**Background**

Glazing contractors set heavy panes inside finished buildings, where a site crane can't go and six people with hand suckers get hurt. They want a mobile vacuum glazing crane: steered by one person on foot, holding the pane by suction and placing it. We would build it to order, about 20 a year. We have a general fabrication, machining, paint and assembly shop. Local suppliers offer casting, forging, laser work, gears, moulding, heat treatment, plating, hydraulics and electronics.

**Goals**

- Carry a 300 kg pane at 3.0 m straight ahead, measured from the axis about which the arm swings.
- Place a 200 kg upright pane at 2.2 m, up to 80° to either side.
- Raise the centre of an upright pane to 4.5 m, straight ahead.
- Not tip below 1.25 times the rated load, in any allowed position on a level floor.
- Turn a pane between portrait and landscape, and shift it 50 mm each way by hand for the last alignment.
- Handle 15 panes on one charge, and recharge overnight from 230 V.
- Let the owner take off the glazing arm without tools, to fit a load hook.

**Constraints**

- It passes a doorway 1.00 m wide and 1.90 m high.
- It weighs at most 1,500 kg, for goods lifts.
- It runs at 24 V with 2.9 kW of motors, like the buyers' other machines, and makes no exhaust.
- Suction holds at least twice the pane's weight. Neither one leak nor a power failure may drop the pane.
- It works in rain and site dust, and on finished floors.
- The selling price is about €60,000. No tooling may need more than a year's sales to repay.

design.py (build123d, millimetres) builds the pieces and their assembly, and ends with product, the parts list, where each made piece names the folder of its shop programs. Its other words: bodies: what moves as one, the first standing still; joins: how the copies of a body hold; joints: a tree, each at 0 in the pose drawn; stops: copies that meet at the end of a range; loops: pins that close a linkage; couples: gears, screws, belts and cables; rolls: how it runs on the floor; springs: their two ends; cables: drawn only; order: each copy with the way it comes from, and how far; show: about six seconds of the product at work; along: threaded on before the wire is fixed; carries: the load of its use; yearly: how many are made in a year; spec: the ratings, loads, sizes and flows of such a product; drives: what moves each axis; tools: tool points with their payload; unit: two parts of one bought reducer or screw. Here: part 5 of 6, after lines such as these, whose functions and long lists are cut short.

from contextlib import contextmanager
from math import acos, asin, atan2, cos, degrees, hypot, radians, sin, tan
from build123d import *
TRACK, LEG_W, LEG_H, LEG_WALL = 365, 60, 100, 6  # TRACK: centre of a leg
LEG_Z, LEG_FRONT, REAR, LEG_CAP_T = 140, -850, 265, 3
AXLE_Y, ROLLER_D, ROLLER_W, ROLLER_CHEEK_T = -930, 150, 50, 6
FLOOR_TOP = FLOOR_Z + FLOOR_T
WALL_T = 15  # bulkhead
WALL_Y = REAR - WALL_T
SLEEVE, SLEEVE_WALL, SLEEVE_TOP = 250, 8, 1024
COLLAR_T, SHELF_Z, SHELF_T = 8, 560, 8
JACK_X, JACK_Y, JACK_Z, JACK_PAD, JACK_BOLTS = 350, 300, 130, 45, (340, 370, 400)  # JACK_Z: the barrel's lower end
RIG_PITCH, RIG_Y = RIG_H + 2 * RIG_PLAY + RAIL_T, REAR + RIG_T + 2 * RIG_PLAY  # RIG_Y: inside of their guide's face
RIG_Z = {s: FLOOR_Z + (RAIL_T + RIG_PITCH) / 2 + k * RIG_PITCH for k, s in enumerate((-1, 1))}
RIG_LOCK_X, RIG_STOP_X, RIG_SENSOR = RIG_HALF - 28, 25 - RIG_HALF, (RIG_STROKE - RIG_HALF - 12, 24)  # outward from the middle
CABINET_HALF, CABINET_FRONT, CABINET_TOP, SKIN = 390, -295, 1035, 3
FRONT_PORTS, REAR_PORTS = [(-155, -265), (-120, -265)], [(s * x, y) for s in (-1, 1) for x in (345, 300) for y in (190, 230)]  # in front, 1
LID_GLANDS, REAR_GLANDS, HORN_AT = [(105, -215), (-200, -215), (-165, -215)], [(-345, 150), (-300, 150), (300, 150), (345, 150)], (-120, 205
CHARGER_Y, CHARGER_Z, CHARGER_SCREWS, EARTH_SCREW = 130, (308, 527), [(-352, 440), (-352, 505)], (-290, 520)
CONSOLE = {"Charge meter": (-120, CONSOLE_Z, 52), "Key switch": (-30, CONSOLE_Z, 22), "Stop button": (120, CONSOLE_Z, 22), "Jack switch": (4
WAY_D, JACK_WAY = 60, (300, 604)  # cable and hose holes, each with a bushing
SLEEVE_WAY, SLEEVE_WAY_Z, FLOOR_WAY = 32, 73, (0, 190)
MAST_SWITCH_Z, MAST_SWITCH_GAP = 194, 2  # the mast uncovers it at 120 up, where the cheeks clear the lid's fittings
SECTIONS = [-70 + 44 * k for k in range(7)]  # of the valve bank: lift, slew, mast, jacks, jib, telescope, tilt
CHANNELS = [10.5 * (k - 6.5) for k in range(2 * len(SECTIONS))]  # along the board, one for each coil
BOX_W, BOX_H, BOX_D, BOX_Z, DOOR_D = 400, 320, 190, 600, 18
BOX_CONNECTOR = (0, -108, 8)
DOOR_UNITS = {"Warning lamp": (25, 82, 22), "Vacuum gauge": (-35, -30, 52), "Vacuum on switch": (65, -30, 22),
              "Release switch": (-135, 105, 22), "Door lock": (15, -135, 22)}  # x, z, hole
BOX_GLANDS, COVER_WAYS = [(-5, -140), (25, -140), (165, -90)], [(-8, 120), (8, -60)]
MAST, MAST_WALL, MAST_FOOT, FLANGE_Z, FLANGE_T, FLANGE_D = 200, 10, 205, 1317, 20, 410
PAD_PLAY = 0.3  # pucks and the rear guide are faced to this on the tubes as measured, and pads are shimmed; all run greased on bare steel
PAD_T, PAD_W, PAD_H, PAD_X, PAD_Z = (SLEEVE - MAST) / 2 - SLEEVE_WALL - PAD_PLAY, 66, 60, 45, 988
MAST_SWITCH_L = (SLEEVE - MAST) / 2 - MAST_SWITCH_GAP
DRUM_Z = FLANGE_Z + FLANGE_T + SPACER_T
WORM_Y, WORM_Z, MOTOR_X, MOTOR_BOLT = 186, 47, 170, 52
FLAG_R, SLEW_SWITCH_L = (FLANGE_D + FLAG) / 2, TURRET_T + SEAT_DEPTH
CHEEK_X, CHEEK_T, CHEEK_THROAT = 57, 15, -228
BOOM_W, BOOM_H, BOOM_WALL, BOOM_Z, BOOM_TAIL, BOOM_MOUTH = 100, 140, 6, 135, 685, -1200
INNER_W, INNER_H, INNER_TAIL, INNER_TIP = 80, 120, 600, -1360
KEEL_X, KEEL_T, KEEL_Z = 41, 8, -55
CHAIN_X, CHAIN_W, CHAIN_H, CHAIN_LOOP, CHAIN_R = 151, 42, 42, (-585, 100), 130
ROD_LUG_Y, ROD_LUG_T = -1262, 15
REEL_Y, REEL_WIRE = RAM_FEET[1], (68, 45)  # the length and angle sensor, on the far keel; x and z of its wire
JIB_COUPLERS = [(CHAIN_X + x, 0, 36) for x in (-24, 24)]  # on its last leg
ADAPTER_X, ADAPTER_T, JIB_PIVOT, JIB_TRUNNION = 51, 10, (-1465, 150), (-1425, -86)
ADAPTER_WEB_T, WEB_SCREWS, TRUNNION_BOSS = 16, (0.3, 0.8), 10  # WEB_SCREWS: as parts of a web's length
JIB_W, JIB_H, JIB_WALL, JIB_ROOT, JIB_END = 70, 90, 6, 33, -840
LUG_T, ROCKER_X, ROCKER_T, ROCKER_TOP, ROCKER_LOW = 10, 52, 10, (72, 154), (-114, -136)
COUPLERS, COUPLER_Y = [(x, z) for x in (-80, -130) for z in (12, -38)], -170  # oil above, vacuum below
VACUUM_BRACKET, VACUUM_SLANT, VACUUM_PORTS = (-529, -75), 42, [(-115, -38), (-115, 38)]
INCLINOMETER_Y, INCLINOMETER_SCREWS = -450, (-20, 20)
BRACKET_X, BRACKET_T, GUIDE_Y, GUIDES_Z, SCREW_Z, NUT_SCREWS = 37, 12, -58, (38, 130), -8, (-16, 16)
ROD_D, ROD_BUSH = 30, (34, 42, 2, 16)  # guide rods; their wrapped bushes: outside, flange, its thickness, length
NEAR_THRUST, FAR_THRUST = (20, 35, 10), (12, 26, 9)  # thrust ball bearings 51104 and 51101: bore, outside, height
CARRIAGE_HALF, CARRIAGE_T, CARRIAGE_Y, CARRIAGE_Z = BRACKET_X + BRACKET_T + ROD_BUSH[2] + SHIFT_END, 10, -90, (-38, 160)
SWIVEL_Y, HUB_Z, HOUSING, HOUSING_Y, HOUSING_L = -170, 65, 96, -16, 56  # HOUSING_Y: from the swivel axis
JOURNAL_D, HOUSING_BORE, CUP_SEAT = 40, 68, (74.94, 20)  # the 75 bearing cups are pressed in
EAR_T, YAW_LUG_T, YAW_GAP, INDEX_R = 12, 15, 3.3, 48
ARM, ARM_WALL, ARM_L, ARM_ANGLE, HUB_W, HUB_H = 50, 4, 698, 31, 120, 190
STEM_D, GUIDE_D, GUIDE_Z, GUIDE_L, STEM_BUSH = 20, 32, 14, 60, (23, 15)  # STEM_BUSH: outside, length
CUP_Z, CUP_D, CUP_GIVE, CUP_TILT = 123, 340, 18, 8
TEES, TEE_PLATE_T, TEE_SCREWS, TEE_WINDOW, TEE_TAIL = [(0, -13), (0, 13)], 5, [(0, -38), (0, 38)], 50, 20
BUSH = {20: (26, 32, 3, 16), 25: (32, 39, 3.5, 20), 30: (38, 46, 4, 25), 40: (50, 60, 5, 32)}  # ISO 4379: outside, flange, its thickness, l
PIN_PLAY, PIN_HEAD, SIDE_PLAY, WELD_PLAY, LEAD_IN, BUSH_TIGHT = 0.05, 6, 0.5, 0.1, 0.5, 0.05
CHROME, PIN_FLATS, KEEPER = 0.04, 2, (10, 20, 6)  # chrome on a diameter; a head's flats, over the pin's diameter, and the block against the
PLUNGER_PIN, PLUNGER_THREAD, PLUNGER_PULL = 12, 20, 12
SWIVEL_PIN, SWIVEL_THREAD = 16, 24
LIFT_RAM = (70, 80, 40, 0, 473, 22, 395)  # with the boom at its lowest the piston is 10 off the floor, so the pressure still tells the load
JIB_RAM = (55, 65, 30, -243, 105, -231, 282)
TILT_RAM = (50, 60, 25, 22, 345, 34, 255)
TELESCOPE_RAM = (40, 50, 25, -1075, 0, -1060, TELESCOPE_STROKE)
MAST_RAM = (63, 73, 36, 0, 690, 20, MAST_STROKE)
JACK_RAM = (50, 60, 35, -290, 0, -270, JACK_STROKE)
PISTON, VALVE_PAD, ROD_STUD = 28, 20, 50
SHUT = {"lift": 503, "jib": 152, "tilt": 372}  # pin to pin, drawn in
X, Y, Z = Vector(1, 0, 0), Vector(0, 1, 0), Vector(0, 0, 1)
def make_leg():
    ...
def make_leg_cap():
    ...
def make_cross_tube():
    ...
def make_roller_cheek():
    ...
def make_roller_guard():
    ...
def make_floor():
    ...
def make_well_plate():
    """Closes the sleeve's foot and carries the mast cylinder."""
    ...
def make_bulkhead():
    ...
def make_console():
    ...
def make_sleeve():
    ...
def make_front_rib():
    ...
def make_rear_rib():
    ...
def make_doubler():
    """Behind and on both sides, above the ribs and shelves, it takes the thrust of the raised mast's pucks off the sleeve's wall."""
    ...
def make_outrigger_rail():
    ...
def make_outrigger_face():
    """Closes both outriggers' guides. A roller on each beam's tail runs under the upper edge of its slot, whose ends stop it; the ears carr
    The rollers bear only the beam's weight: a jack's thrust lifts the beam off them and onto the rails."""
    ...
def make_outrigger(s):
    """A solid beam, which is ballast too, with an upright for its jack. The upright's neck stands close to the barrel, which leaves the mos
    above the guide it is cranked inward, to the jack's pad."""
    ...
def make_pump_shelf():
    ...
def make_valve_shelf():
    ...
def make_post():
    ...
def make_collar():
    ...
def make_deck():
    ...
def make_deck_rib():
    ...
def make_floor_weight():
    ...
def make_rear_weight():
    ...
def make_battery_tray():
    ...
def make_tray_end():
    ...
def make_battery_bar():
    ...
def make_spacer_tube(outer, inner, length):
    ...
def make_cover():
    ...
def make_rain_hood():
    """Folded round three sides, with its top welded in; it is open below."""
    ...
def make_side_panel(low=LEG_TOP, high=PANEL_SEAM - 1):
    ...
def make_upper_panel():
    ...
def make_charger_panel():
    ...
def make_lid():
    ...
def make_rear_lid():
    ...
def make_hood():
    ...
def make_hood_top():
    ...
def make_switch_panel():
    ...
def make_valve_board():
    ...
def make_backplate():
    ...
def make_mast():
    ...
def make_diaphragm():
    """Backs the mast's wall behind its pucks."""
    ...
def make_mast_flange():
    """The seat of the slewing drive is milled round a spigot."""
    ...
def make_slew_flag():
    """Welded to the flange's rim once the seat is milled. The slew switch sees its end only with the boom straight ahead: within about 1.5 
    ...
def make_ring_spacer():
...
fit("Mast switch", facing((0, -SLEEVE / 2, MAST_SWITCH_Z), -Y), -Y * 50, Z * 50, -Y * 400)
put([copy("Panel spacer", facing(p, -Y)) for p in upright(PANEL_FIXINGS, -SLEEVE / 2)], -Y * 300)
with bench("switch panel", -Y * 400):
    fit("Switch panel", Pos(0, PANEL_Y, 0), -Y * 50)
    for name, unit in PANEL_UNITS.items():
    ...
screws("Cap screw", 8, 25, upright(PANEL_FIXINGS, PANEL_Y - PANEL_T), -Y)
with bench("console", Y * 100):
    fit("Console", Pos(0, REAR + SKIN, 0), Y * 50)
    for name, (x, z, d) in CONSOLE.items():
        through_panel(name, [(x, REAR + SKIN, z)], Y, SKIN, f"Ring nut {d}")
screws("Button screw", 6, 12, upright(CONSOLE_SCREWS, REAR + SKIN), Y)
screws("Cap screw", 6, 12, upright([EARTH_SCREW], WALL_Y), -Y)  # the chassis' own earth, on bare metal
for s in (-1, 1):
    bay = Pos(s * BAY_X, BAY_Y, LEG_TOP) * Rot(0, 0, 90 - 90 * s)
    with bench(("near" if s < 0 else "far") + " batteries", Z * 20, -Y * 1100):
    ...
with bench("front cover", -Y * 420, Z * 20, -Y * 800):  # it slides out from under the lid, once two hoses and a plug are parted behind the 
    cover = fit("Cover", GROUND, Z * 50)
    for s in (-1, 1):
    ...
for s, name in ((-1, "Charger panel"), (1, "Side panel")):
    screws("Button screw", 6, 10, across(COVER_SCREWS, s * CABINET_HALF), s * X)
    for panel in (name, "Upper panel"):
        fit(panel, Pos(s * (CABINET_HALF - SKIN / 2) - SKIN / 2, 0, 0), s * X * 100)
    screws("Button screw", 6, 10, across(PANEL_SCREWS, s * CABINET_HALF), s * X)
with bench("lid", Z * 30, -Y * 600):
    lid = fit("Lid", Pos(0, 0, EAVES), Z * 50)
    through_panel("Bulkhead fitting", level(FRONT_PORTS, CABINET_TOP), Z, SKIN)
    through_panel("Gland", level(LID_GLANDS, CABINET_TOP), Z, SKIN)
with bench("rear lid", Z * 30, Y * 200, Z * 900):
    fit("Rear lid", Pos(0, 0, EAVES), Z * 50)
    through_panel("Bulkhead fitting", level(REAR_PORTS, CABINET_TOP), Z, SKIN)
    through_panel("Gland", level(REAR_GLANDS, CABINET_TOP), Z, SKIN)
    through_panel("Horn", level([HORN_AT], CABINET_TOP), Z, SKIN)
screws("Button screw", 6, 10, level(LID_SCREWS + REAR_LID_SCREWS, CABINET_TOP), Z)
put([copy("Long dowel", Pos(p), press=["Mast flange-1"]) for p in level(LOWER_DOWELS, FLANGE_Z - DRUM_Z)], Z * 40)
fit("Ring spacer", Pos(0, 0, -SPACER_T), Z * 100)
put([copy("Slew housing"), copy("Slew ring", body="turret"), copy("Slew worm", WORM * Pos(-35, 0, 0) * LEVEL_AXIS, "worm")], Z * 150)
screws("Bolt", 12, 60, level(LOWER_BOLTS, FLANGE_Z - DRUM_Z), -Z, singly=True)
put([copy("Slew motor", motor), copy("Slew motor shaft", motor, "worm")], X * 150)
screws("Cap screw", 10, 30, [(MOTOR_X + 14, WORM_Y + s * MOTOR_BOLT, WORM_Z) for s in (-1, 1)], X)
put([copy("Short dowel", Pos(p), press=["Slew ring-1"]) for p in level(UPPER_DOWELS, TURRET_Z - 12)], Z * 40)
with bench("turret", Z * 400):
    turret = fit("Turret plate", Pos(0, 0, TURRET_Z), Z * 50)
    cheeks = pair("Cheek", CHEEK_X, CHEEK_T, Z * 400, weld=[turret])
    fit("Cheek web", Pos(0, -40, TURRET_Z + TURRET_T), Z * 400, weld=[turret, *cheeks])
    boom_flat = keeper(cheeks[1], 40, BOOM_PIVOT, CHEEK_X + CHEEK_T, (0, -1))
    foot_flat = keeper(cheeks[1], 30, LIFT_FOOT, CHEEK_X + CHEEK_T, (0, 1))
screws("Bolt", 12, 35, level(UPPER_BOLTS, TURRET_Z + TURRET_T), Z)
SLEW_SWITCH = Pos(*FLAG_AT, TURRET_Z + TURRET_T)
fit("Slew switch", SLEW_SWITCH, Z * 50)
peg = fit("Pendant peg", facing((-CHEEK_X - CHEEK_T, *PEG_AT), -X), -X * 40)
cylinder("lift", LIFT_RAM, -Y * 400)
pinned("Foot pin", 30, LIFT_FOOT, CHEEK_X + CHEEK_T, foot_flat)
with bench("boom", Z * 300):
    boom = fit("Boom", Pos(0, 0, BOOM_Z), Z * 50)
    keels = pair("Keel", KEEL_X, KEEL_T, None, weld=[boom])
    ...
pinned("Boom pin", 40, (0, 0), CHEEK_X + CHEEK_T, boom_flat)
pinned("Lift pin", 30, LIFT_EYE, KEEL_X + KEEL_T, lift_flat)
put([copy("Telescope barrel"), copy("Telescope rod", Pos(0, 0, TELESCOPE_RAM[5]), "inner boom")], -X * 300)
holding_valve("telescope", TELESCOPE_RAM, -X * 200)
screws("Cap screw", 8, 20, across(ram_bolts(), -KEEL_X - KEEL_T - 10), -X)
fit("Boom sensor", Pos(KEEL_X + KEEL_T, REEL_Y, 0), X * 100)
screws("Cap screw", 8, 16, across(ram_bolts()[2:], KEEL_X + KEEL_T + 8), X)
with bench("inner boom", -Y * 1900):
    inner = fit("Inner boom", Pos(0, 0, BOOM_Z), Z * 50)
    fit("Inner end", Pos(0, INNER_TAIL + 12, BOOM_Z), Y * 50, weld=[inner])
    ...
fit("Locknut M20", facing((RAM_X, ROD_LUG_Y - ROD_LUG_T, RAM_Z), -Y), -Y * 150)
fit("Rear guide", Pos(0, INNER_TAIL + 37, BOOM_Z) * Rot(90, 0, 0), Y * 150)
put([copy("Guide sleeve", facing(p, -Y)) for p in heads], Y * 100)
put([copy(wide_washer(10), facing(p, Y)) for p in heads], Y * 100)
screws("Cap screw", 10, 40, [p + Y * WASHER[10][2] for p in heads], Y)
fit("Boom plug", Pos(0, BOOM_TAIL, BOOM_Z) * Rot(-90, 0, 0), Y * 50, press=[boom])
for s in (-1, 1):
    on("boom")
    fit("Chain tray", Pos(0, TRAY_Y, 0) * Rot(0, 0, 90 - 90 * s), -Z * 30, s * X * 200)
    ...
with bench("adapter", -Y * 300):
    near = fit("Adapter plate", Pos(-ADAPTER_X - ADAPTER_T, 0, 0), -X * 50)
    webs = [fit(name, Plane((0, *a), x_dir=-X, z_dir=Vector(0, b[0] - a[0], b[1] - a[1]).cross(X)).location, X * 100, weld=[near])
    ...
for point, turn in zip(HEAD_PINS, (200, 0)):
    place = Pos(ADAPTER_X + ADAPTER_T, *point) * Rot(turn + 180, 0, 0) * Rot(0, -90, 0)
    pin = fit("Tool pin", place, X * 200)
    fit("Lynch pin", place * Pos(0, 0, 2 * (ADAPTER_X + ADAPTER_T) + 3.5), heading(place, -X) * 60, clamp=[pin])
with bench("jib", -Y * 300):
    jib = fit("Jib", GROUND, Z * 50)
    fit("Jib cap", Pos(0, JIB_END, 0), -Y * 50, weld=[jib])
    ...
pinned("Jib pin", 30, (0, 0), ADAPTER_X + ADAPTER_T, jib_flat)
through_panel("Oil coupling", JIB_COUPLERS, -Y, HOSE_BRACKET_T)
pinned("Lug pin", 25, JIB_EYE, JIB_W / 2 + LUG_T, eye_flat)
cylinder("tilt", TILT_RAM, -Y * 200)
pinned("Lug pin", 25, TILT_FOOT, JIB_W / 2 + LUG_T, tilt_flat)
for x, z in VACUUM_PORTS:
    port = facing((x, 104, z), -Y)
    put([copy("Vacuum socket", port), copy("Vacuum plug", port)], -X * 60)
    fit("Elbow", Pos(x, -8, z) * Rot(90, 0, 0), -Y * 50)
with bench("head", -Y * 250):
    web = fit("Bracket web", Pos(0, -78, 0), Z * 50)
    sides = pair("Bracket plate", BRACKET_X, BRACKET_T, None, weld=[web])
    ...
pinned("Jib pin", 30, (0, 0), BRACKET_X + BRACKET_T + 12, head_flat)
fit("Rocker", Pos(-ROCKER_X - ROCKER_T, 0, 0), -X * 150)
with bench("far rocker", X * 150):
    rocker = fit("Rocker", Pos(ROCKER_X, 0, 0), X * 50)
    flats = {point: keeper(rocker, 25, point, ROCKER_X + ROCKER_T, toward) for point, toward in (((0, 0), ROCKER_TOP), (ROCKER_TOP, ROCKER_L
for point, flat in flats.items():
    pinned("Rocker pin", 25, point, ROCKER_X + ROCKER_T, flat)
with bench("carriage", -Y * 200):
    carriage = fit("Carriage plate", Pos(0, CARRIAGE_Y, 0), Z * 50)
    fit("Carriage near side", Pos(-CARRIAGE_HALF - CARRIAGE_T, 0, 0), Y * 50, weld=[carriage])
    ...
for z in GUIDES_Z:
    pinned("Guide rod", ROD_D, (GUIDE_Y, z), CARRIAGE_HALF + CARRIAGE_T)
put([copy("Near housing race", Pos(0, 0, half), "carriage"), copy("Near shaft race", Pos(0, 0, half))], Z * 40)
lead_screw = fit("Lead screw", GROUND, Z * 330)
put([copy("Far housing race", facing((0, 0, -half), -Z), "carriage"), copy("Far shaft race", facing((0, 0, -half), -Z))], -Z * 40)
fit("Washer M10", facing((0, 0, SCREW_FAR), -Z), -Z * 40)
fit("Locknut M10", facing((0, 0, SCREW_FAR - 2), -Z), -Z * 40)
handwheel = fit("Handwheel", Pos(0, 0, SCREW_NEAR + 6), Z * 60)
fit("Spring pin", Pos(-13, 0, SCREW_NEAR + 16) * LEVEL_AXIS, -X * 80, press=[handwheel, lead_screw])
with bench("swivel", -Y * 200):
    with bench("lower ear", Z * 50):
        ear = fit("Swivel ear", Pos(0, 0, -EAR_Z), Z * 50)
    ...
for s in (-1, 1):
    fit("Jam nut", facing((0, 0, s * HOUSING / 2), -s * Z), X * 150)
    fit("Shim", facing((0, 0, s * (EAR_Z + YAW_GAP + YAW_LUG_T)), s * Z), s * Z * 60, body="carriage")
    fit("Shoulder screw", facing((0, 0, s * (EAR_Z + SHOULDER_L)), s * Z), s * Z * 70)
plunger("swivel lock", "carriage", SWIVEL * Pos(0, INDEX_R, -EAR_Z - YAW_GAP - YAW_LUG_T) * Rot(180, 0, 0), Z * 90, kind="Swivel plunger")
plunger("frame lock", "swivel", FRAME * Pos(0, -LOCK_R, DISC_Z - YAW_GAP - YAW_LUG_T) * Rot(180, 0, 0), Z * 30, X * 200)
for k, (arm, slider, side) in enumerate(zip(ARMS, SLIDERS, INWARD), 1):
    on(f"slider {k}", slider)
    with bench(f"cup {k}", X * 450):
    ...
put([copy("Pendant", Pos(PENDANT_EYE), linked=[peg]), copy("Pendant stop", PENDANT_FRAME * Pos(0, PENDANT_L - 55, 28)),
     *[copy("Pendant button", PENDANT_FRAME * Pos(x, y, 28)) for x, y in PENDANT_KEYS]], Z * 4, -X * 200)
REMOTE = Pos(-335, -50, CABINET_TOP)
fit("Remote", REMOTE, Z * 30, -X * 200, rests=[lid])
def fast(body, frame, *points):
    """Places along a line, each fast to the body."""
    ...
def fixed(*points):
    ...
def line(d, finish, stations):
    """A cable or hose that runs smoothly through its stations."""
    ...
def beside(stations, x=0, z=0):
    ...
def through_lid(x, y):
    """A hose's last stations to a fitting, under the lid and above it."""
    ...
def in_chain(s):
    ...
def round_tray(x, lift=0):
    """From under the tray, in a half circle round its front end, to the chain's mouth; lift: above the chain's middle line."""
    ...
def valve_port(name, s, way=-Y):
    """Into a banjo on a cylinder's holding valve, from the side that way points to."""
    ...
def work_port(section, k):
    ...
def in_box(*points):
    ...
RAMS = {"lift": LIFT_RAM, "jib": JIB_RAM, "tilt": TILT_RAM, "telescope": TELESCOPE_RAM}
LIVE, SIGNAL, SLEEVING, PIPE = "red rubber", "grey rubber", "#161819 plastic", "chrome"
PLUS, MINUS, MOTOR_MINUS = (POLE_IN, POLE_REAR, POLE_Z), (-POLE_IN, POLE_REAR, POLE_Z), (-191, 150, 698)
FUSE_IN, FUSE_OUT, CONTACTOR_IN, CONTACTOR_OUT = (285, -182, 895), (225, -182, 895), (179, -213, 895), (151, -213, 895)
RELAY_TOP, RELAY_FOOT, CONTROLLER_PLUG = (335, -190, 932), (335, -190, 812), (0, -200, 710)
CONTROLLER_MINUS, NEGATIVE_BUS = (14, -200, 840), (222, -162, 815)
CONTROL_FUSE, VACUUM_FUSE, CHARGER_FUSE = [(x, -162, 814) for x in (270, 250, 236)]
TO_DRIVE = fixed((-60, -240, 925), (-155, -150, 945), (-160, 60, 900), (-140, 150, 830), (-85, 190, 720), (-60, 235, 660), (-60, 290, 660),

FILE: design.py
line(12, RUBBER, fixed(MINUS, (-165, 85, 540), (-165, 92, 590), (-160, 115, 660), MOTOR_MINUS))
line(10, LIVE, fixed(CONTACTOR_OUT, (90, -235, 875), (42, -200, 840)))
line(10, RUBBER, fixed(CONTROLLER_MINUS, (-20, -250, 900), (-150, -195, 920), (-175, -40, 905), (-165, 110, 780), MOTOR_MINUS))
for x, step in ((-14, 9), (-42, -9)):
    line(8, RUBBER, fixed((x, -200, 840)) + beside(TO_DRIVE, step) + fixed((-125, 375 + step, 430)) + fast("steering", STEERING, (-112, -30 + step, 130), (-66, -24 + step, 170)))
line(7, SIGNAL, fixed(CONTROLLER_PLUG, (-40, -255, 760)) + beside(TO_DRIVE, z=13) + fast("steering", STEERING, (-105, -30, 280), (-60, -16, 292)))
line(7, SIGNAL, fast("steering", STEERING, (-40, 47, 292), (-48, 62, 315), (-48, 62, 385), (-85, 70, 430), (-95, 75, 500)) + fast("tiller", TILLER_ARM, (-60, 100, 25), (-20, 130, 0)))
for x, finish, end in ((-348, LIVE, [(-340, 160, 610), (-345, 110, 800), (-300, -60, 980), (0, -265, 985), (205, -250, 900), (236, -205, 815), CHARGER_FUSE]),
                       (-338, RUBBER, [(-320, 190, 605), (-200, 175, 610), (-170, 160, 660), MOTOR_MINUS])):
    line(5, finish, fixed((x, 180, CHARGER_Z[1]), (x, 180, 575), *end))
line(4, "#8fae2a plastic", fixed((-325, 225, CHARGER_Z[1]), (-312, 228, 546), (EARTH_SCREW[0], WALL_Y - 6, EARTH_SCREW[1])))
line(7, LIVE, fixed(FUSE_OUT, (216, -188, 865), (220, -162, 843)))
line(6, RUBBER, fixed(CONTROLLER_MINUS, (60, -222, 805), (185, -200, 805), NEGATIVE_BUS))

# ---------------------------------------------------------------- stop circuit and valve coils
def board_plug(x):
    """Into a plug on the board's upper edge."""
    return fast("chassis", BOARD_FRAME, (x, 68, 16), (x, 49, 6))


for k, (name, (x, z, d)) in enumerate(CONSOLE.items()):
    line(5, SIGNAL, fixed((x, REAR - 35 - 5 * bool(k), z), (x + 25, 175, z + 8 * k), (170, 150, 940 + 8 * k), (290, 0, 950 + 8 * k), (335, -150, 965 + 8 * k), RELAY_TOP))
line(5, SIGNAL, fixed((*HORN_AT, CABINET_TOP - 14), (-110, 190, 990), (150, 160, 995), (300, 0, 1000), (340, -160, 1000), RELAY_TOP))
line(5, LIVE, fixed(CONTROL_FUSE, (300, -195, 795), RELAY_FOOT))
line(5, SIGNAL, fixed(RELAY_FOOT, (300, -210, 792), (230, -200, 812), (165, -170, 845)))
line(5, SIGNAL, fixed(RELAY_FOOT, (305, -215, 788), (180, -225, 780), (60, -230, 730), CONTROLLER_PLUG))
line(5, SIGNAL, fixed(RELAY_FOOT) + board_plug(70))
line(5, RUBBER, fixed(NEGATIVE_BUS, (260, -190, 798)) + board_plug(65))
line(9, SIGNAL, fixed(RELAY_FOOT, (305, -205, 790), (260, -195, 800)) + board_plug(-18))  # the 14 moves that the relay allows
line(4, SIGNAL, fixed(RELAY_FOOT, (310, -188, 796)) + board_plug(22))  # speed knob
line(5, SIGNAL, fixed((0, -SLEEVE / 2 - 15, MAST_SWITCH_Z), (15, -168, 290), (60, -175, 540), (150, -215, 660), (300, -215, 770), RELAY_FOOT))
TO_RELAY = fixed((250, 120, 880), (352, 0, 930), (352, -150, 955), RELAY_TOP)
for s, side in SIDES.items():
    x, z = s * JACK_WAY[0], JACK_WAY[1]
    inward = fixed((x, REAR + 15, z + 14), (x, WALL_Y - 8, z + 16), *([(-335, 232, 690), (-300, 236, 800), (-150, 236, 835), (100, 215, 865)] if s < 0 else [(290, 215, 680)]))
    line(5, SIGNAL, fast(side + " outrigger", GROUND, (s * JACK_X, JACK_Y, JACK_Z - JACK_RAM[3] + 34), (s * JACK_X, JACK_Y, 540))
         + fixed((s * 295, 320, 780), (s * 245, 320, 875), (s * 195, 312, 780), (s * 205, 308, 690), (s * 260, 305, 635)) + inward + TO_RELAY)
    line(5, SIGNAL, fixed((s * RIG_SENSOR[0], RIG_Y + YAW_LUG_T + 15, RIG_Z[s] + RIG_SENSOR[1]), (s * RIG_SENSOR[0], 368, RIG_Z[s] + 40), (s * 162, 335, 298), (s * 185, 300, 300), (s * 205, 280, 360),
                          (s * 215, 280, 530), (s * 270, 292, 600)) + beside(inward, -6 * s) + TO_RELAY)
line(5, SIGNAL, fast("mast", Pos(-90, WORM_Y, DRUM_Z + WORM_Z), (0, 0, 0), (-25, 15, -25), (-20, 60, -160))
     + fixed((-90, 400, 1080), (-150, 430, 900), (-230, 350, 960), (-255, 275, 1075), (-280, 170, 1100), *[(*REAR_GLANDS[1], z) for z in (1062, 1020, 990)], (-150, 165, 960), (140, 160, 915)) + TO_RELAY[1:])
line(4, SIGNAL, fixed(RELAY_TOP, (200, -235, 975), (-110, -225, 990), (-240, -70, 965), (-275, 50, 860), (-268, 85, 813)))
for k, x in enumerate(CHANNELS):
    s, y = (-1, SECTIONS[k]) if k < len(SECTIONS) else (1, SECTIONS[-1 - k % len(SECTIONS)])
    line(4, RUBBER, fast("chassis", BOARD_FRAME, (x, -49, 6), (x, -70, 10))
         + fixed((260 + x, -140, 608), (260 + s * 80, -116, 640), (260 + s * 88, -104, 682), (260 + s * 88, y - 14, 680), (260 + s * 88, y, SHELF_Z + SHELF_T + 89)))

# ---------------------------------------------------------------- oil inside the cabinet
for k in (0, 1):
    line(14, RUBBER, fixed((-178, 40, 625 + 130 * k), (-165, 95, 630 + 125 * k), (-110, 175, 660 + 90 * k), (110, 225, 640 + 50 * k), (170, 234, 625 + 45 * k), (215, 234, 612 + 40 * k), (245, 215, 612 + 40 * k)))
    line(12, RUBBER, work_port(0, k) + fixed((230, -90, 900), (120, -170, 985 + 14 * k), (-30, -240, 965 + 14 * k)) + through_lid(*FRONT_PORTS[k])[0][1:])
    line(12, RUBBER, work_port(2, k) + fixed((170 + 20 * k, 130, 800), (20 + 14 * k, 190, 700))
         + fixed(*[(14 * k - 7, y, z) for y, z in ((200, 260), (FLOOR_WAY[1], FLOOR_TOP + 5), (176, 82), (143, 69), (110, 68), (56, 64))]))
    for s, way in ((-1, [(150, 170 + 14 * k, 800), (-100, 225, 780), (-200, 215, 612), (-285, 225, 600)]), (1, [(345, 130 + 14 * k, 760), (350, 225, 680), (318, 236, 612)])):
        x, y = s * JACK_WAY[0] + 14 * k - 7, JACK_Y + 36 * k - 18
        loop = fixed((x, REAR + 10, 600), (s * 255, 325 + 14 * k, 610), (s * 195, 345 + 14 * k, 770), (s * 255, 350 + 14 * k, 870), (s * 320, 335 + 14 * k, 770))  # for the outrigger's stroke
        line(12, RUBBER, work_port(3, k) + fixed(*way) + loop + fast(SIDES[s] + " outrigger", GROUND, (s * JACK_X, y + 8, 520), (s * JACK_X, y, JACK_Z - JACK_RAM[3])))
    for section, port in ((1, 4), (4, 6)):
        line(12, RUBBER, work_port(section, k) + through_lid(*REAR_PORTS[port + k])[0])
    for section, port in ((5, 2), (6, 0)):
        line(12, RUBBER, work_port(section, k) + fixed((100, 160 + 16 * k + 6 * port, 850), (-200, 160 + 16 * k + 6 * port, 865)) + through_lid(*REAR_PORTS[port + k])[0])

# ---------------------------------------------------------------- sleeved loops from the cabinet to the boom
TILT_LOOP = (fixed((-300, 414, 945), (-290, 539, 756), (-280, 777, 663), (-265, 998, 719), (-240, 988, 895), (-200, 872, 1123))
             + fast("boom", BOOM, (-150, 868, -263), (-110, 764, -10), (-95, 570, 45), (-95, 320, 60), (-95, 20, 72)))
TELESCOPE_LOOP = (fixed((-235, 430, 860), (-225, 602, 688), (-205, 784, 735), (-170, 896, 897), (-130, 914, 1114))
                  + fast("boom", BOOM, (-90, 890, -264), (-62, 790, -30), (-68, 690, 70)))
JIB_LOOP = (fixed((290, 400, 950), (270, 600, 740), (220, 900, 760), (140, 1040, 980), (110, 945, 1277))
            + fast("boom", BOOM, (100, 823, -187), (95, 661, 31), (90, 320, 60), (90, 20, 72)))
VACUUM_LOOP = (fixed((-200, -60, 1190), (-215, 202, 1208), (-230, 421, 1169), (-250, 611, 1071), (-265, 802, 978), (-275, 1064, 961), (-270, 1227, 1073), (-245, 1164, 1258))
               + fast("boom", BOOM, (-200, 1040, -265), (-150, 871, -138), (-125, 720, 25), (-125, 560, 30)))
LIFT_LOOP = (fixed((-130, -480, 1045), (-120, -610, 908), (-20, -703, 843), (60, -789, 895), (100, -787, 1034), (100, -696, 1148))
             + fast("turret", GROUND, (45, -570, 1290)))
JIB_BIGHT = fast("inner boom", BOOM, (135, -1592, -45), (105, -1605, -115), (70, -1569, -175))
JIB_RUN = fast("jib", JIB, (-98, -250, 5), (-66, -352, 50), (-62, -420, 66))
for d, loop in ((45, TILT_LOOP), (38, TELESCOPE_LOOP), (38, JIB_LOOP), (34, VACUUM_LOOP), (42, LIFT_LOOP), (36, JIB_BIGHT), (36, JIB_RUN)):
    line(d, SLEEVING, loop)
for k, s in enumerate((-1, 1)):
    def risen(port):
        x, y = REAR_PORTS[port + k]
        return through_lid(x, y)[1] + fixed((x, y + 60, CABINET_TOP + 120), (x, y + 130, CABINET_TOP + 50))

    x, y = FRONT_PORTS[k]
    line(12, RUBBER, through_lid(x, y)[1][:1] + fixed((x, y - 20, 1105), (x, y - 100, 1110)) + beside(LIFT_LOOP, 7 * s) + valve_port("lift", s))
    line(12, RUBBER, through_lid(*REAR_PORTS[4 + k])[1] + fixed((345 - 14 * k, 330, 1130), (340, 430 + 14 * k, 1000), (315, 420 + 14 * k, 900), (290, 350 + 14 * k, 990))  # slew motor
         + fast("mast", Pos(MOTOR_X + 52 + 18 * k, WORM_Y, DRUM_Z + WORM_Z), (40, 130, -260), (0, 0, -100), (0, 0, -46)))
    line(12, "#27333a plastic", risen(2) + beside(TELESCOPE_LOOP, 7 * s)
         + fast("boom", BOOM, (-62, 560, 112 + 8 * s), (-62, 330, 135 + 8 * s), (-66, 30, 125 + 8 * s), (-98, -55 + 8 * s, 70), (-110, -85 + 10 * s, -40), (-108, -170 - 50 * k, -125))
         + valve_port("telescope", -s)[1:])
    x, _, z = JIB_COUPLERS[k]
    line(12, RUBBER, risen(6) + beside(JIB_LOOP, 7 * s) + fast("boom", BOOM, (150 + 7 * s, -200, -20), *[(160 + 7 * s, y, -45) for y in (-370, -420, -1020, -1070)])
         + round_tray(CHAIN_X + 6.5 * s) + beside(in_chain(1), 6.5 * s) + fast("inner boom", BOOM * COUPLER_FACE, (x, 26, z)))
    line(12, RUBBER, fast("inner boom", BOOM * COUPLER_FACE, (x, -135, z), (x - 4 * s, -165, z)) + beside(JIB_BIGHT, 7 * s) + valve_port("jib", s, X))
    # The tilt lines run in steel pipes under the near tray, and part at the couplings with the jib.
    pipe = fast("boom", BOOM, (-178 + 16 * k, -345, -46 - 12 * k), (-178 + 16 * k, -1070, -46 - 12 * k))
    x, z = COUPLERS[2 * k]
    line(12, RUBBER, risen(0) + beside(TILT_LOOP, 7 * s) + fast("boom", BOOM, (-146 + 7 * s, -120, 20), (-174 + 16 * k, -270, -42 - 12 * k)) + pipe[:1])
    line(12, PIPE, pipe)
    line(12, "#3d5a80 plastic", pipe[1:] + fast("boom", BOOM, (-178 + 16 * k, -1100, -49 - 12 * k)) + round_tray(6.5 * s - CHAIN_X, 6) + beside(in_chain(-1), 6.5 * s, 6)
         + fast("inner boom", BOOM, ((x - CHAIN_X) / 2, -1415, 135)) + fast("jib", JIB, (x, COUPLER_Y + 175, z), (x, COUPLER_Y + 135, z)))
    line(12, RUBBER, fast("jib", JIB, (x, COUPLER_Y - 26, z)) + beside(JIB_RUN, 7 * s, 7) + fast("jib", JIB, (-55, -475 - 14 * k, 62), (-50, -515 - 14 * k, 5), (-52, -470 - 45 * k, -110))
         + valve_port("tilt", s, -X))
for name in PINS:  # steel pipes from each holding valve to its cylinder's ends
    ram = RAMS[name]
    r, ends = ram[1] / 2, (ram[5] + 8, ram[5] + ram[6] + PISTON - 8)
    for s, end in zip((-1, 1), ends):
        start = VALVE_AT[name] + s * 92
        if s * (end - start) > 30:
            line(8, PIPE, fast(name + " barrel", RAM[name], (s * 10, -r - VALVE_PAD - 18, start), (0, -r - VALVE_PAD - 8, end - s * 18), (0, -r, end)))

# ---------------------------------------------------------------- vacuum
for k, s in enumerate((-1, 1)):
    x, y = LID_GLANDS[1 + k]
    cx, cz = COUPLERS[2 * k + 1]
    px, pz = VACUUM_PORTS[k]
    line(8, RUBBER, in_box((s * 42, -107, 35), (s * 75, -135, 45), (s * 125, -105, 55)))  # pump to tank
    line(8, RUBBER, in_box((s * 125, -105, -70), (s * 100, -130, -110), (s * 42, -81, -125)))  # tank to release valve
    line(6, RUBBER, in_box((s * 88, -67, -85), (s * 63, -60, -85)))  # tank to the switch's pump port
    line(8, RUBBER, in_box((s * 62, -35, -125), (s * 80, -40, -75), (s * 64, -40, -25)))  # release valve to filter
    line(6, RUBBER, in_box((s * 26, -61, -24), (s * 24, -88, -40), (s * 29, -95, -68), (s * 31, -77, -85)))  # filter's outlet to the switch's alarm port
    line(10, RUBBER, in_box((s * 42, -93, -25), (s * 36, -125, -8), (s * 16, -132, 35), (s * 7, -105, 85), (s * 5, -55, 115), (COVER_WAYS[0][0] + s * 6, -10, 120), (COVER_WAYS[0][0] + s * 6, 15, 125))
         + fixed((-100 + 14 * k, -255, 860), (x, y, 980), (x, y, CABINET_TOP - 20), (x, y, CABINET_TOP + 30), (x, y + 10, CABINET_TOP + 70)) + beside(VACUUM_LOOP, 6 * s)
         + fast("boom", BOOM, (-125 + 6 * s, 300, 30), (-125 + 6 * s, 0, 40), (-140 + 6 * s, -250, -42), (-138 + 6 * s, -400, -46), (-138 + 6 * s, -440, -46), (-138 + 6 * s, -1020, -46), (-138 + 6 * s, -1070, -46))
         + round_tray(6 * s - CHAIN_X, -6) + beside(in_chain(-1), 6 * s, -6) + fast("inner boom", BOOM, ((cx - CHAIN_X) / 2, -1420, 108)) + fast("jib", JIB, (cx, COUPLER_Y + 175, cz), (cx, COUPLER_Y + 135, cz)))
    line(10, RUBBER, fast("jib", JIB, (cx, COUPLER_Y - 26, cz), (-105 + 10 * s, -290, 25 * k - 20)) + fast("jib", VACUUM, (px, 165, pz), (px, 126, pz)))
    # The loop beside the jib pays out as the head tilts down and shifts to the far side.
    line(12, RUBBER, fast("jib", VACUUM, (px - 28, -32, pz)) + fast("jib", JIB, (-200, -535 - 20 * s, -105 + 20 * s), (-325, -665 - 12 * s, -75), (-195 + 7 * s, -735 - 8 * s, 100))
         + fast("carriage", SWIVEL, (-72 + 7 * s, 55, 122), (-72 + 7 * s, 14, 80)) + fast("swivel", SWIVEL, (-52, 20, 22 + 7 * s), (-13, 5, 7 * s))
         + fast("frame", FRAME, (0, 7 * s, NOSE_Z - HOUSING_L), (0, 8 * s, DISC_Z), (*TEES[k], ARM / 2 + TEE_PLATE_T - TEE_STUD - TEE_TAIL)))
for k, ((sx, sy), stem, side) in enumerate(zip(CORNERS, STEMS, INWARD), 1):
    tee = -sx * sy * TEES[1][1]  # each circuit has two cups that lie diagonally
    line(12, RUBBER, fast("frame", FRAME, (sx * 28, tee, ARM / 2 + TEE_PLATE_T + 24), (sx * 62, tee + sy * 12, ARM / 2 + TEE_PLATE_T + 25 + 4 * (1 + sx) * sy))
         + fast("frame", ARMS[k - 1], *([(110, 120, 62), (330, 205, 58)] if side < 0 else [(120, 35, 80), (270, 40, 80), (385, -70, 60)]))
         + fast(f"cup {k}", stem, (-95, -side * 22, CUP_Z - 48), (-70, 0, CUP_Z - 8)))
    cord = [X.rotate(Axis.Z, f * CORD_ANGLE) * (CUP_D / 2 + out) + Z * (CORD_Z + up) for f, out, up in ((-1, -3, 0), (-0.9, 12, 2), (0, 16, 12), (0.9, 12, 2), (1, -3, 0))]
    line(5, "#2f5a3a plastic", fast(f"cup {k}", stem * Pos(0, 0, CUP_Z + LIP_Z) * CORD_SIDES[k - 1], *cord))  # the cover's pull cord

# ---------------------------------------------------------------- wiring of the vacuum box, remote and pendant
def to_door(name, behind, lane):
    """From the box to the back of a unit on its door, in a bight at the hinge."""
    x, z, _ = DOOR_UNITS[name]
    return (in_box((lane, -118, 90), (lane + 25, -112, 140), (lane + 65, -135, 125))
            + fast("box door", BOX, (lane + 40, -165, 130), ((lane + x) / 2 + 25, -140, z + 30), (x, 2 - BOX_D + behind, z)))


PLUG, TERMINALS = (0, -83, BOX_CONNECTOR[1]), (0, -35, BOX_CONNECTOR[1] + 24)
TO_PLUG = in_box((8, 15, -60), (8, -40, -60), (5, -100, -66), (0, -112, -95), PLUG)
line(7, RUBBER, fixed(VACUUM_FUSE, (235, -215, 790), (130, -262, 740), (30, -255, 600)) + beside(TO_PLUG, 4))  # a core for each of the three fuses, and the return
line(5, SIGNAL, fixed(RELAY_FOOT, (290, -240, 775), (140, -268, 715), (25, -262, 585)) + beside(TO_PLUG, -4))  # the cups' and valves' contacts
line(5, LIVE, in_box(TERMINALS, (-6, -70, -78), (8, -115, -40)) + to_door("Vacuum on switch", 40, 20))
line(4, LIVE, in_box(TERMINALS, (-10, -70, -74), (-4, -115, -30)) + to_door("Warning lamp", 30, -30))
line(4, LIVE, fast("box door", BOX, (65, -148, -30), (0, -134, 35), (-100, -134, 85), (-135, -148, 105)))
for s in (-1, 1):
    switch, valve = (s * 53, -77, -85), (s * 52, -81, -125)
    line(6, RUBBER, in_box((s * 58, -61, -24), (s * 70, -105, -15), (s * 20 - 60, -122, 35)) + to_door("Vacuum gauge", 28, 6 * s - 90))  # filter's outlet to the gauge
    line(5, LIVE, in_box(switch, (s * 20 + 25, -118, -50)) + to_door("Vacuum on switch", 40, 35 + 6 * s))
    line(5, LIVE, in_box(switch, (s * 80, -125, 20), (s * 42, -80, 115)))
    line(4, SIGNAL, in_box(switch, (s * 8, -125, 0)) + to_door("Warning lamp", 30, 5 * s - 15))
    line(4, SIGNAL, in_box((s * 20, -27, -85), TERMINALS))
    line(4, SIGNAL, in_box((s * 22, -30, -125), (s * 16, -30, -125)))
    line(5, SIGNAL, in_box(valve, (s * 25, -115, -115), (-70, -122, -10)) + to_door("Release switch", 40, 6 * s - 125))
x, y = BOX_GLANDS[2]
line(10, "#25282a plastic", fast("chassis", REMOTE, (0, -153, 29)) + fixed((-305, -290, 1055), (-248, -410, 911), (-189, -510, 758), (-83, -545, 544), (-20, -590, 340), (-110, -690, 245),
     (-248, -730, 205), (-348, -593, 200), (-350, -400, 198), (-200, -400, 198), (12, -429, 212), (135, -425, 300))
     + in_box((x, y, -205), (x, y, -185), (x, y, -150)))
line(5, SIGNAL, in_box((x, y, -150), (150, -125, -90), (-40, -125, 40)) + to_door("Release switch", 40, -140))
x, y = LID_GLANDS[0]
line(8, RUBBER, fast("lift barrel", RAM["lift"], (0, -130, VALVE_AT["lift"]), (12, -160, VALVE_AT["lift"] - 5))
     + beside(LIFT_LOOP[::-1], 26) + fixed((-125, -380, 1125), (-135, -260, 1125), (-90, -185, 1120), (50, -185, 1120))  # behind the cheeks, which come down to the lid
     + fixed((x - 5, y + 3, 1085), (x, y, 1060), (x, y, 1020), (x + 10, y, 985), (250, -215, 960), RELAY_TOP))
# The boom's sensors: the draw wire; the jib's inclinometer, through the far chain to the reel's second socket; and one cable from there to the relay.
x, z = REEL_WIRE
line(1, PIPE, fast("boom", BOOM, (x, REEL_Y - 54, z)) + fast("inner boom", BOOM, (x, ROD_LUG_Y + 6, z)))
line(5, RUBBER, fast("boom", BOOM, (x + 22, REEL_Y + 54, z - 22), (x + 26, -420, 15), (105, -380, -15), (120, -400, -44), (130, -450, -45), (132, -1020, -45), (132, -1070, -45))
     + round_tray(CHAIN_X, 10) + beside(in_chain(1), z=10) + fast("inner boom", BOOM, (120, -1415, 140), (90, -1470, 125))
     + fast("jib", JIB, (55, -130, 12), (42, -330, 12), (JIB_W / 2 + 17, INCLINOMETER_Y + 28, 12)))
line(7, RUBBER, fast("boom", BOOM, (x + 8, REEL_Y + 54, z), (x + 14, -400, z + 5), (105, -200, 70)) + beside(JIB_LOOP[::-1], 23)
     + fixed((272, 320, 1110), (270, 215, 1150), (295, 155, 1110), *[(*REAR_GLANDS[2], z) for z in (1062, 1020, 990)]) + TO_RELAY[1:])
# The slew switch's cable: up past the boom's pivot, and down with the far loop.
line(5, RUBBER, fast("turret", SLEW_SWITCH, (0, 0, 15), (0, 0, 60), (-25, -110, 180), (-65, -160, 290)) + beside(JIB_LOOP[::-1], 30)
     + fixed((280, 320, 1115), (280, 215, 1165), (335, 155, 1115), *[(*REAR_GLANDS[3], z) for z in (1062, 1020, 990)]) + TO_RELAY[1:])
COIL = fast("turret", GROUND, (-125, -35, 1695), (-165, -215, 1570), (-230, -355, 1400), (-285, -360, 1200), (-330, -240, 1125), (-365, -100, 1175), (-345, 15, 1320), (-270, 35, 1510), (-165, 35, 1650), (-110, 8, 1730), (-108, -24, 1725))
line(10, "#a4a8ac plastic", fast("turret", PENDANT_FRAME, (0, 62, -14)) + COIL + [(body, point + Vector(8, -9, -10)) for body, point in COIL[1:6]]
     + fixed((-320, 40, 1225), (-325, 130, 1245), (-345, 260, 1210), (-370, 305, 1135), (-375, 215, 1110), (-350, 155, 1100), *[(*REAR_GLANDS[0], z) for z in (1062, 1020, 990)],
             (-280, -20, 950), (-100, -235, 1000), (200, -255, 1000), (310, -215, 985), RELAY_TOP))  # buttons, speed knob and stop

if __name__ == "__main__":
    def copies(name, shape):
        return [at * shape for at in where[name]]

    assembly = Compound(children=[
        *copies("Leg", make_leg()),  # Leg
        *copies("Leg cap", make_leg_cap()),  # Leg cap
        *copies("Cross tube", make_cross_tube()),  # Cross tube
        *copies("Roller cheek", make_roller_cheek()),  # Roller cheek
        *copies("Roller guard", make_roller_guard()),  # Roller guard
        *copies("Floor", make_floor()),  # Floor
        *copies("Well plate", make_well_plate()),  # Well plate
        *copies("Bulkhead", make_bulkhead()),  # Bulkhead
        *copies("Console", make_console()),  # Console
        *copies("Sleeve", make_sleeve()),  # Sleeve
        *copies("Front rib", make_front_rib()),  # Front rib
        *copies("Rear rib", make_rear_rib()),  # Rear rib
        *copies("Doubler", make_doubler()),  # Doubler
        *copies("Outrigger rail", make_outrigger_rail()),  # Outrigger rail
        *copies("Outrigger face", make_outrigger_face()),  # Outrigger face
        *copies("Near outrigger", make_outrigger(-1)),  # Near outrigger
        *copies("Far outrigger", make_outrigger(1)),  # Far outrigger
        *copies("Pump shelf", make_pump_shelf()),  # Pump shelf
        *copies("Valve shelf", make_valve_shelf()),  # Valve shelf
        *copies("Post", make_post()),  # Post
        *copies("Collar", make_collar()),  # Collar
        *copies("Deck", make_deck()),  # Deck
        *copies("Deck rib", make_deck_rib()),  # Deck rib
        *copies("Floor weight", make_floor_weight()),  # Floor weight
        *copies("Rear weight", make_rear_weight()),  # Rear weight
        *copies("Battery tray", make_battery_tray()),  # Battery tray
        *copies("Tray end", make_tray_end()),  # Tray end
        *copies("Battery bar", make_battery_bar()),  # Battery bar
        *copies("Roller axle", make_pin(20, LEG_W + 2 * ROLLER_CHEEK_T)),  # Roller axle
        *copies("Roller spacer", make_spacer_tube(27, 20.2, (LEG_W - ROLLER_W) / 2)),  # Roller spacer
        *copies("Bearing spacer", make_spacer_tube(27, 20.2, ROLLER_W - 28)),  # Bearing spacer
        *copies("Cover", make_cover()),  # Cover
        *copies("Rain hood", make_rain_hood()),  # Rain hood
        *copies("Side panel", make_side_panel()),  # Side panel
        *copies("Charger panel", make_charger_panel()),  # Charger panel
        *copies("Upper panel", make_upper_panel()),  # Upper panel
        *copies("Lid", make_lid()),  # Lid
        *copies("Rear lid", make_rear_lid()),  # Rear lid
        *copies("Hood", make_hood()),  # Hood
        *copies("Hood top", make_hood_top()),  # Hood top
        *copies("Switch panel", make_switch_panel()),  # Switch panel
        *copies("Valve board", make_valve_board()),  # Valve board
        *copies("Backplate", make_backplate()),  # Backplate
        *copies("Mast", make_mast()),  # Mast
        *copies("Diaphragm", make_diaphragm()),  # Diaphragm
        *copies("Mast flange", make_mast_flange()),  # Mast flange
        *copies("Slew flag", make_slew_flag()),  # Slew flag
        *copies("Ring spacer", make_ring_spacer()),  # Ring spacer
        *copies("Mast puck", make_puck(60, PAD_T, MAST_WALL - 1)),  # Mast puck
        *copies("Mast pad", make_mast_pad()),  # Mast pad
        *copies("Pad frame", make_pad_frame()),  # Pad frame
        *copies("Turret plate", make_turret_plate()),  # Turret plate
        *copies("Cheek", make_cheek()),  # Cheek
        *copies("Cheek web", make_cheek_web()),  # Cheek web
        *copies("Pendant peg", make_pendant_peg()),  # Pendant peg
        *copies("Boom pin", make_pivot_pin(40, 2 * (CHEEK_X + CHEEK_T))),  # Boom pin
        *copies("Lift pin", make_pivot_pin(30, 2 * (KEEL_X + KEEL_T))),  # Lift pin
        *copies("Jib pin", make_pivot_pin(30, 2 * (ADAPTER_X + ADAPTER_T))),  # Jib pin
        *copies("Lug pin", make_pivot_pin(25, JIB_W + 2 * LUG_T)),  # Lug pin
        *copies("Rocker pin", make_pivot_pin(25, 2 * (ROCKER_X + ROCKER_T))),  # Rocker pin
        *copies("Guide rod", make_pin(ROD_D, 2 * (CARRIAGE_HALF + CARRIAGE_T), PIN_PLAY + CHROME)),  # Guide rod
        *copies("Tool pin", make_tool_pin()),  # Tool pin
        *copies("Foot pin", make_pivot_pin(30, 2 * (CHEEK_X + CHEEK_T))),  # Foot pin
        *copies("Pin keeper", make_pin_keeper()),  # Pin keeper
        *copies("Boom boss", make_boss(70, BUSH[40][0], boss_length(40, CHEEK_X))),  # Boom boss
        *copies("Jib boss", make_boss(55, BUSH[30][0], boss_length(30, ADAPTER_X))),  # Jib boss
        *copies("Nose boss", make_boss(55, BUSH[30][0], boss_length(30, BRACKET_X))),  # Nose boss
        *copies("Rocker boss", make_boss(45, BUSH[25][0], boss_length(25, ROCKER_X))),  # Rocker boss
        *copies("Link boss", make_boss(56, 44, 2 * (BRACKET_X - SIDE_PLAY - 2))),  # Link boss
        *copies("Trunnion boss", make_boss(56, 34, TRUNNION_BOSS)),  # Trunnion boss
        *copies("Head boss", make_boss(58, 30, 12)),  # Head boss
        *copies("Boom", make_boom()),  # Boom
        *copies("Keel", make_keel()),  # Keel
        *copies("Keel floor", make_keel_floor()),  # Keel floor
        *copies("Mouth plate", make_mouth_plate()),  # Mouth plate
        *copies("Rest post", make_rest_post()),  # Rest post
        *copies("Rest plug", make_rest_plug()),  # Rest plug
        *copies("Chain tray", make_chain_tray()),  # Chain tray
        *copies("Boom puck", make_puck(56, (BOOM_W - INNER_W) / 2 - BOOM_WALL - PAD_PLAY, BOOM_WALL - 0.5)),  # Boom puck
        *copies("Inner boom", make_inner_boom()),  # Inner boom
        *copies("Inner end", make_inner_end()),  # Inner end
        *copies("Rear guide", make_rear_guide()),  # Rear guide
        *copies("Head plate", make_head_plate()),  # Head plate
        *copies("Head tie", make_head_tie()),  # Head tie
        *copies("Rod lug", make_rod_lug()),  # Rod lug
        *copies("Chain shelf", make_chain_shelf()),  # Chain shelf
        *copies("Hose bracket", make_hose_bracket()),  # Hose bracket
        *copies("Adapter plate", make_adapter_plate()),  # Adapter plate
        *copies("Far adapter plate", make_far_adapter_plate()),  # Far adapter plate
        *copies("Upper web", make_adapter_web(0)),  # Upper web
        *copies("Lower web", make_adapter_web(1)),  # Lower web
        *copies("Jib", make_jib()),  # Jib
        *copies("Jib cap", make_jib_cap()),  # Jib cap
        *copies("Jib nose", make_jib_nose()),  # Jib nose
        *copies("Jib lug", make_jib_lug()),  # Jib lug
        *copies("Coupler bracket", make_coupler_bracket()),  # Coupler bracket
        *copies("Vacuum bracket", make_vacuum_bracket()),  # Vacuum bracket
        *copies("Rocker", make_rocker()),  # Rocker
        *copies("Link web", make_link_web()),  # Link web
        *copies("Bracket plate", make_bracket_plate()),  # Bracket plate
        *copies("Bracket web", make_bracket_web()),  # Bracket web
        *copies("Journal", make_journal()),  # Journal
        *copies("Shift nut", make_shift_nut()),  # Shift nut
        *copies("Lead screw", make_lead_screw()),  # Lead screw
        *copies("Carriage plate", make_carriage_plate()),  # Carriage plate
        *copies("Carriage near side", make_carriage_side(20)),  # Carriage near side
        *copies("Carriage far side", make_carriage_side(12)),  # Carriage far side
        *copies("Swivel lug", make_swivel_lug()),  # Swivel lug
        *copies("Swivel ear", make_swivel_ear()),  # Swivel ear
        *copies("Bearing housing", make_bearing_housing()),  # Bearing housing
        *copies("Lock web", make_lock_web()),  # Lock web
        *copies("Lock plate", make_lock_plate()),  # Lock plate
        *copies("Spindle", make_spindle()),  # Spindle
        *copies("Disc", make_disc()),  # Disc
        *copies("Hub", make_hub()),  # Hub
        *copies("Tee plate", make_tee_plate()),  # Tee plate
        *copies("Arm", make_arm()),  # Arm
        *copies("Slider", make_slider()),  # Slider
        *copies("Slider plate", make_slider_plate()),  # Slider plate
        *copies("Bridge", make_bridge()),  # Bridge
        *copies("Stem guide", make_boss(GUIDE_D, STEM_BUSH[0], GUIDE_L)),  # Stem guide
        *copies("Stem", make_stem()),  # Stem
        *copies("Cup spring", make_cup_spring()),  # Cup spring
        *copies("Cup cover", make_cup_cover()),  # Cup cover
        *copies("Roller", make_roller()),  # Roller
        *copies("Roller bearing inner", make_ring(28.6, 20, 14)),  # Roller bearing inner
        *copies("Roller bearing outer", make_ring(47, 28.7, 14)),  # Roller bearing outer
        *copies("Steering ring", make_steering_ring()),  # Steering ring
        *copies("Drive gearbox", make_drive_gearbox()),  # Drive gearbox

        *copies("Drive motor", make_drive_motor()),  # Drive motor
        *copies("Drive wheel", make_drive_wheel()),  # Drive wheel
        *copies("Tiller foot", make_tiller_foot()),  # Tiller foot
        *copies("Tiller arm", make_tiller_arm()),  # Tiller arm
        *copies("Tiller head", make_tiller_head()),  # Tiller head
        *copies("Throttle", make_throttle()),  # Throttle
        *copies("Belly button", make_belly_button()),  # Belly button
        *copies("Jack barrel", make_jack_barrel()),  # Jack barrel
        *copies("Jack rod", make_jack_rod()),  # Jack rod
        *copies("Mast barrel", make_mast_barrel()),  # Mast barrel
        *copies("Mast rod", make_stud_rod(MAST_RAM, MAST_ROD)),  # Mast rod
        *copies("Lift barrel", make_lift_barrel()),  # Lift barrel
        *copies("Lift rod", make_eye_rod(LIFT_RAM, SHUT["lift"], 56, 30, KEEL_X)),  # Lift rod
        *copies("Telescope barrel", make_telescope_barrel()),  # Telescope barrel
        *copies("Telescope rod", make_stud_rod(TELESCOPE_RAM, TELESCOPE_ROD)),  # Telescope rod
        *copies("Jib barrel", make_jib_barrel()),  # Jib barrel
        *copies("Jib rod", make_eye_rod(JIB_RAM, SHUT["jib"], 46, 25, JIB_W / 2)),  # Jib rod
        *copies("Tilt barrel", make_tilt_barrel()),  # Tilt barrel
        *copies("Tilt rod", make_eye_rod(TILT_RAM, SHUT["tilt"], 44, 25, ROCKER_X)),  # Tilt rod
        *copies("Holding valve", make_holding_valve()),  # Holding valve
        *copies("Pressure sensor", make_pressure_sensor()),  # Pressure sensor
        *copies("Port plug", make_port_plug()),  # Port plug
        *copies("Slew housing", make_slew_housing()),  # Slew housing
        *copies("Slew ring", make_slew_ring()),  # Slew ring
        *copies("Slew worm", make_slew_worm()),  # Slew worm
        *copies("Slew motor", make_slew_motor()),  # Slew motor
        *copies("Slew motor shaft", make_slew_motor_shaft()),  # Slew motor shaft
        *copies("Power pack", make_power_pack()),  # Power pack
        *copies("Oil tank", make_oil_tank()),  # Oil tank
        *copies("Rubber mount", make_rubber_mount()),  # Rubber mount
        *copies("Valve bank", make_valve_bank()),  # Valve bank
        *copies("Bulkhead fitting", make_bulkhead_fitting()),  # Bulkhead fitting
        *copies("Oil coupling", make_oil_coupling()),  # Oil coupling
        *copies("Vacuum coupling", make_vacuum_coupling()),  # Vacuum coupling
        *copies("Battery", make_battery()),  # Battery
        *copies("Charger", make_charger()),  # Charger
        *copies("Traction controller", make_traction_controller()),  # Traction controller
        *copies("Contactor", make_contactor()),  # Contactor
        *copies("Fuse holder", make_fuse_holder()),  # Fuse holder
        *copies("Fuse block", make_fuse_block()),  # Fuse block
        *copies("Proximity switch", make_proximity_switch(YAW_LUG_T)),  # Proximity switch
        *copies("Mast switch", make_proximity_switch(MAST_SWITCH_L)),  # Mast switch
        *copies("Slew switch", make_proximity_switch(SLEW_SWITCH_L)),  # Slew switch
        *copies("Safety relay", make_safety_relay()),  # Safety relay
        *copies("Boom sensor", make_boom_sensor()),  # Boom sensor
        *copies("Inclinometer", make_inclinometer()),  # Inclinometer
        *copies("Charge meter", make_panel_unit(52, 58, 6, SKIN, 35)),  # Charge meter
        *copies("Key switch", make_panel_unit(22, 29, 18, SKIN, 40)),  # Key switch
        *copies("Stop button", make_panel_unit(22, 40, 32, SKIN, 40)),  # Stop button
        *copies("Jack switch", make_panel_unit(22, 30, 16, SKIN, 40)),  # Jack switch
        *copies("Horn", make_horn()),  # Horn
        *copies("Pendant", make_pendant()),  # Pendant
        *copies("Pendant button", make_push_button(22, 5)),  # Pendant button
        *copies("Pendant stop", make_push_button(38, 28)),  # Pendant stop
        *copies("Remote", make_remote()),  # Remote
        *copies("Vacuum box", make_box()),  # Vacuum box
        *copies("Box door", make_door()),  # Box door
        *copies("Reserve tank", make_reserve_tank()),  # Reserve tank
        *copies("Vacuum pump", make_vacuum_pump()),  # Vacuum pump
        *copies("Vacuum filter", make_vacuum_filter()),  # Vacuum filter
        *copies("Vacuum switch", make_vacuum_switch()),  # Vacuum switch
        *copies("Release valve", make_release_valve()),  # Release valve
        *copies("Box connector", make_box_connector()),  # Box connector
        *copies("Warning lamp", make_panel_unit(22, 72, 42, 2, 30)),  # Warning lamp
        *copies("Vacuum gauge", make_panel_unit(52, 62, 10, 2, 28)),  # Vacuum gauge
        *copies("Vacuum on switch", make_panel_unit(22, 30, 16, 2, 40)),  # Vacuum on switch
        *copies("Release switch", make_panel_unit(22, 42, 14, 2, 40)),  # Release switch
        *copies("Door lock", make_panel_unit(22, 27, 5, 2, 20)),  # Door lock
        *copies("Ring nut 22", make_nut(22, 28, 6)),  # Ring nut 22
        *copies("Ring nut 52", make_nut(52, 60, 6)),  # Ring nut 52
        *copies("Vacuum socket", make_vacuum_socket()),  # Vacuum socket
        *copies("Vacuum plug", make_vacuum_plug()),  # Vacuum plug
        *copies("Elbow", make_hose_fitting(ELBOW_STUD, 0, -1)),  # Elbow
        *copies("Tee", make_hose_fitting(TEE_STUD, TEE_TAIL, -1, 1)),  # Tee
        *copies("Cup plate", make_cup_plate()),  # Cup plate
        *copies("Cup ball", make_cup_ball()),  # Cup ball
        *copies("Cup seal", make_cup_seal()),  # Cup seal
        *copies("Star knob", make_star_knob()),  # Star knob
        *copies("Handwheel", make_handwheel()),  # Handwheel
        *copies("Plunger body", make_plunger_body(PLUNGER_PIN, PLUNGER_THREAD)),  # Plunger body
        *copies("Plunger pin", make_plunger_pin(PLUNGER_PIN)),  # Plunger pin
        *copies("Swivel plunger body", make_plunger_body(SWIVEL_PIN, SWIVEL_THREAD)),  # Swivel plunger body
        *copies("Swivel plunger pin", make_plunger_pin(SWIVEL_PIN)),  # Swivel plunger pin
        *copies("Grip", make_grip()),  # Grip
        *copies("Track stud", make_track_stud()),  # Track stud
        *copies("Track roller", make_track_roller()),  # Track roller
        *copies("Rest buffer", make_rest_buffer()),  # Rest buffer
        *copies("Energy chain", make_energy_chain(False)),  # Energy chain
        *copies("Energy chain run", make_energy_chain(True)),  # Energy chain run
        *copies("Boom plug", make_plug(BOOM_W, BOOM_H, BOOM_WALL, 8)),  # Boom plug
        *copies("Arm plug", make_plug(ARM, ARM, ARM_WALL, 6)),  # Arm plug
        *copies("Bush 20", make_bush(20, *BUSH[20])),  # Bush 20
        *copies("Bush 25", make_bush(25, *BUSH[25])),  # Bush 25
        *copies("Bush 30", make_bush(30, *BUSH[30])),  # Bush 30
        *copies("Bush 40", make_bush(40, *BUSH[40])),  # Bush 40
        *copies("Link bush", make_bush(JOURNAL_D, 44, 53, 2, 26)),  # Link bush
        *copies("Rod bush", make_bush(ROD_D, *ROD_BUSH)),  # Rod bush
        *copies("Stem bush", make_ring(STEM_BUSH[0] + BUSH_TIGHT, STEM_D, STEM_BUSH[1])),  # Stem bush
        *copies("Adapter bush", make_ring(34 + BUSH_TIGHT, 30, ADAPTER_T + TRUNNION_BOSS)),  # Adapter bush
        *copies("Bearing cone", make_bearing_cone()),  # Bearing cone
        *copies("Bearing cup", make_bearing_cup()),  # Bearing cup
        *copies("Nilos ring", make_nilos_ring()),  # Nilos ring
        *copies("Near shaft race", make_thrust_race(NEAR_THRUST, True)),  # Near shaft race
        *copies("Near housing race", make_thrust_race(NEAR_THRUST, False)),  # Near housing race
        *copies("Far shaft race", make_thrust_race(FAR_THRUST, True)),  # Far shaft race
        *copies("Far housing race", make_thrust_race(FAR_THRUST, False)),  # Far housing race
        *copies("Slotted nut", make_slotted_nut()),  # Slotted nut
        *copies("Shoulder screw", make_shoulder_screw()),  # Shoulder screw
        *copies("Shim", make_ring(28, 20, 1.5)),  # Shim
        *copies("Large bushing", make_cable_bushing(WAY_D, WALL_T)),  # Large bushing
        *copies("Sleeve bushing", make_cable_bushing(SLEEVE_WAY, SLEEVE_WALL)),  # Sleeve bushing
        *copies("Box bushing", make_cable_bushing(30, 20)),  # Box bushing
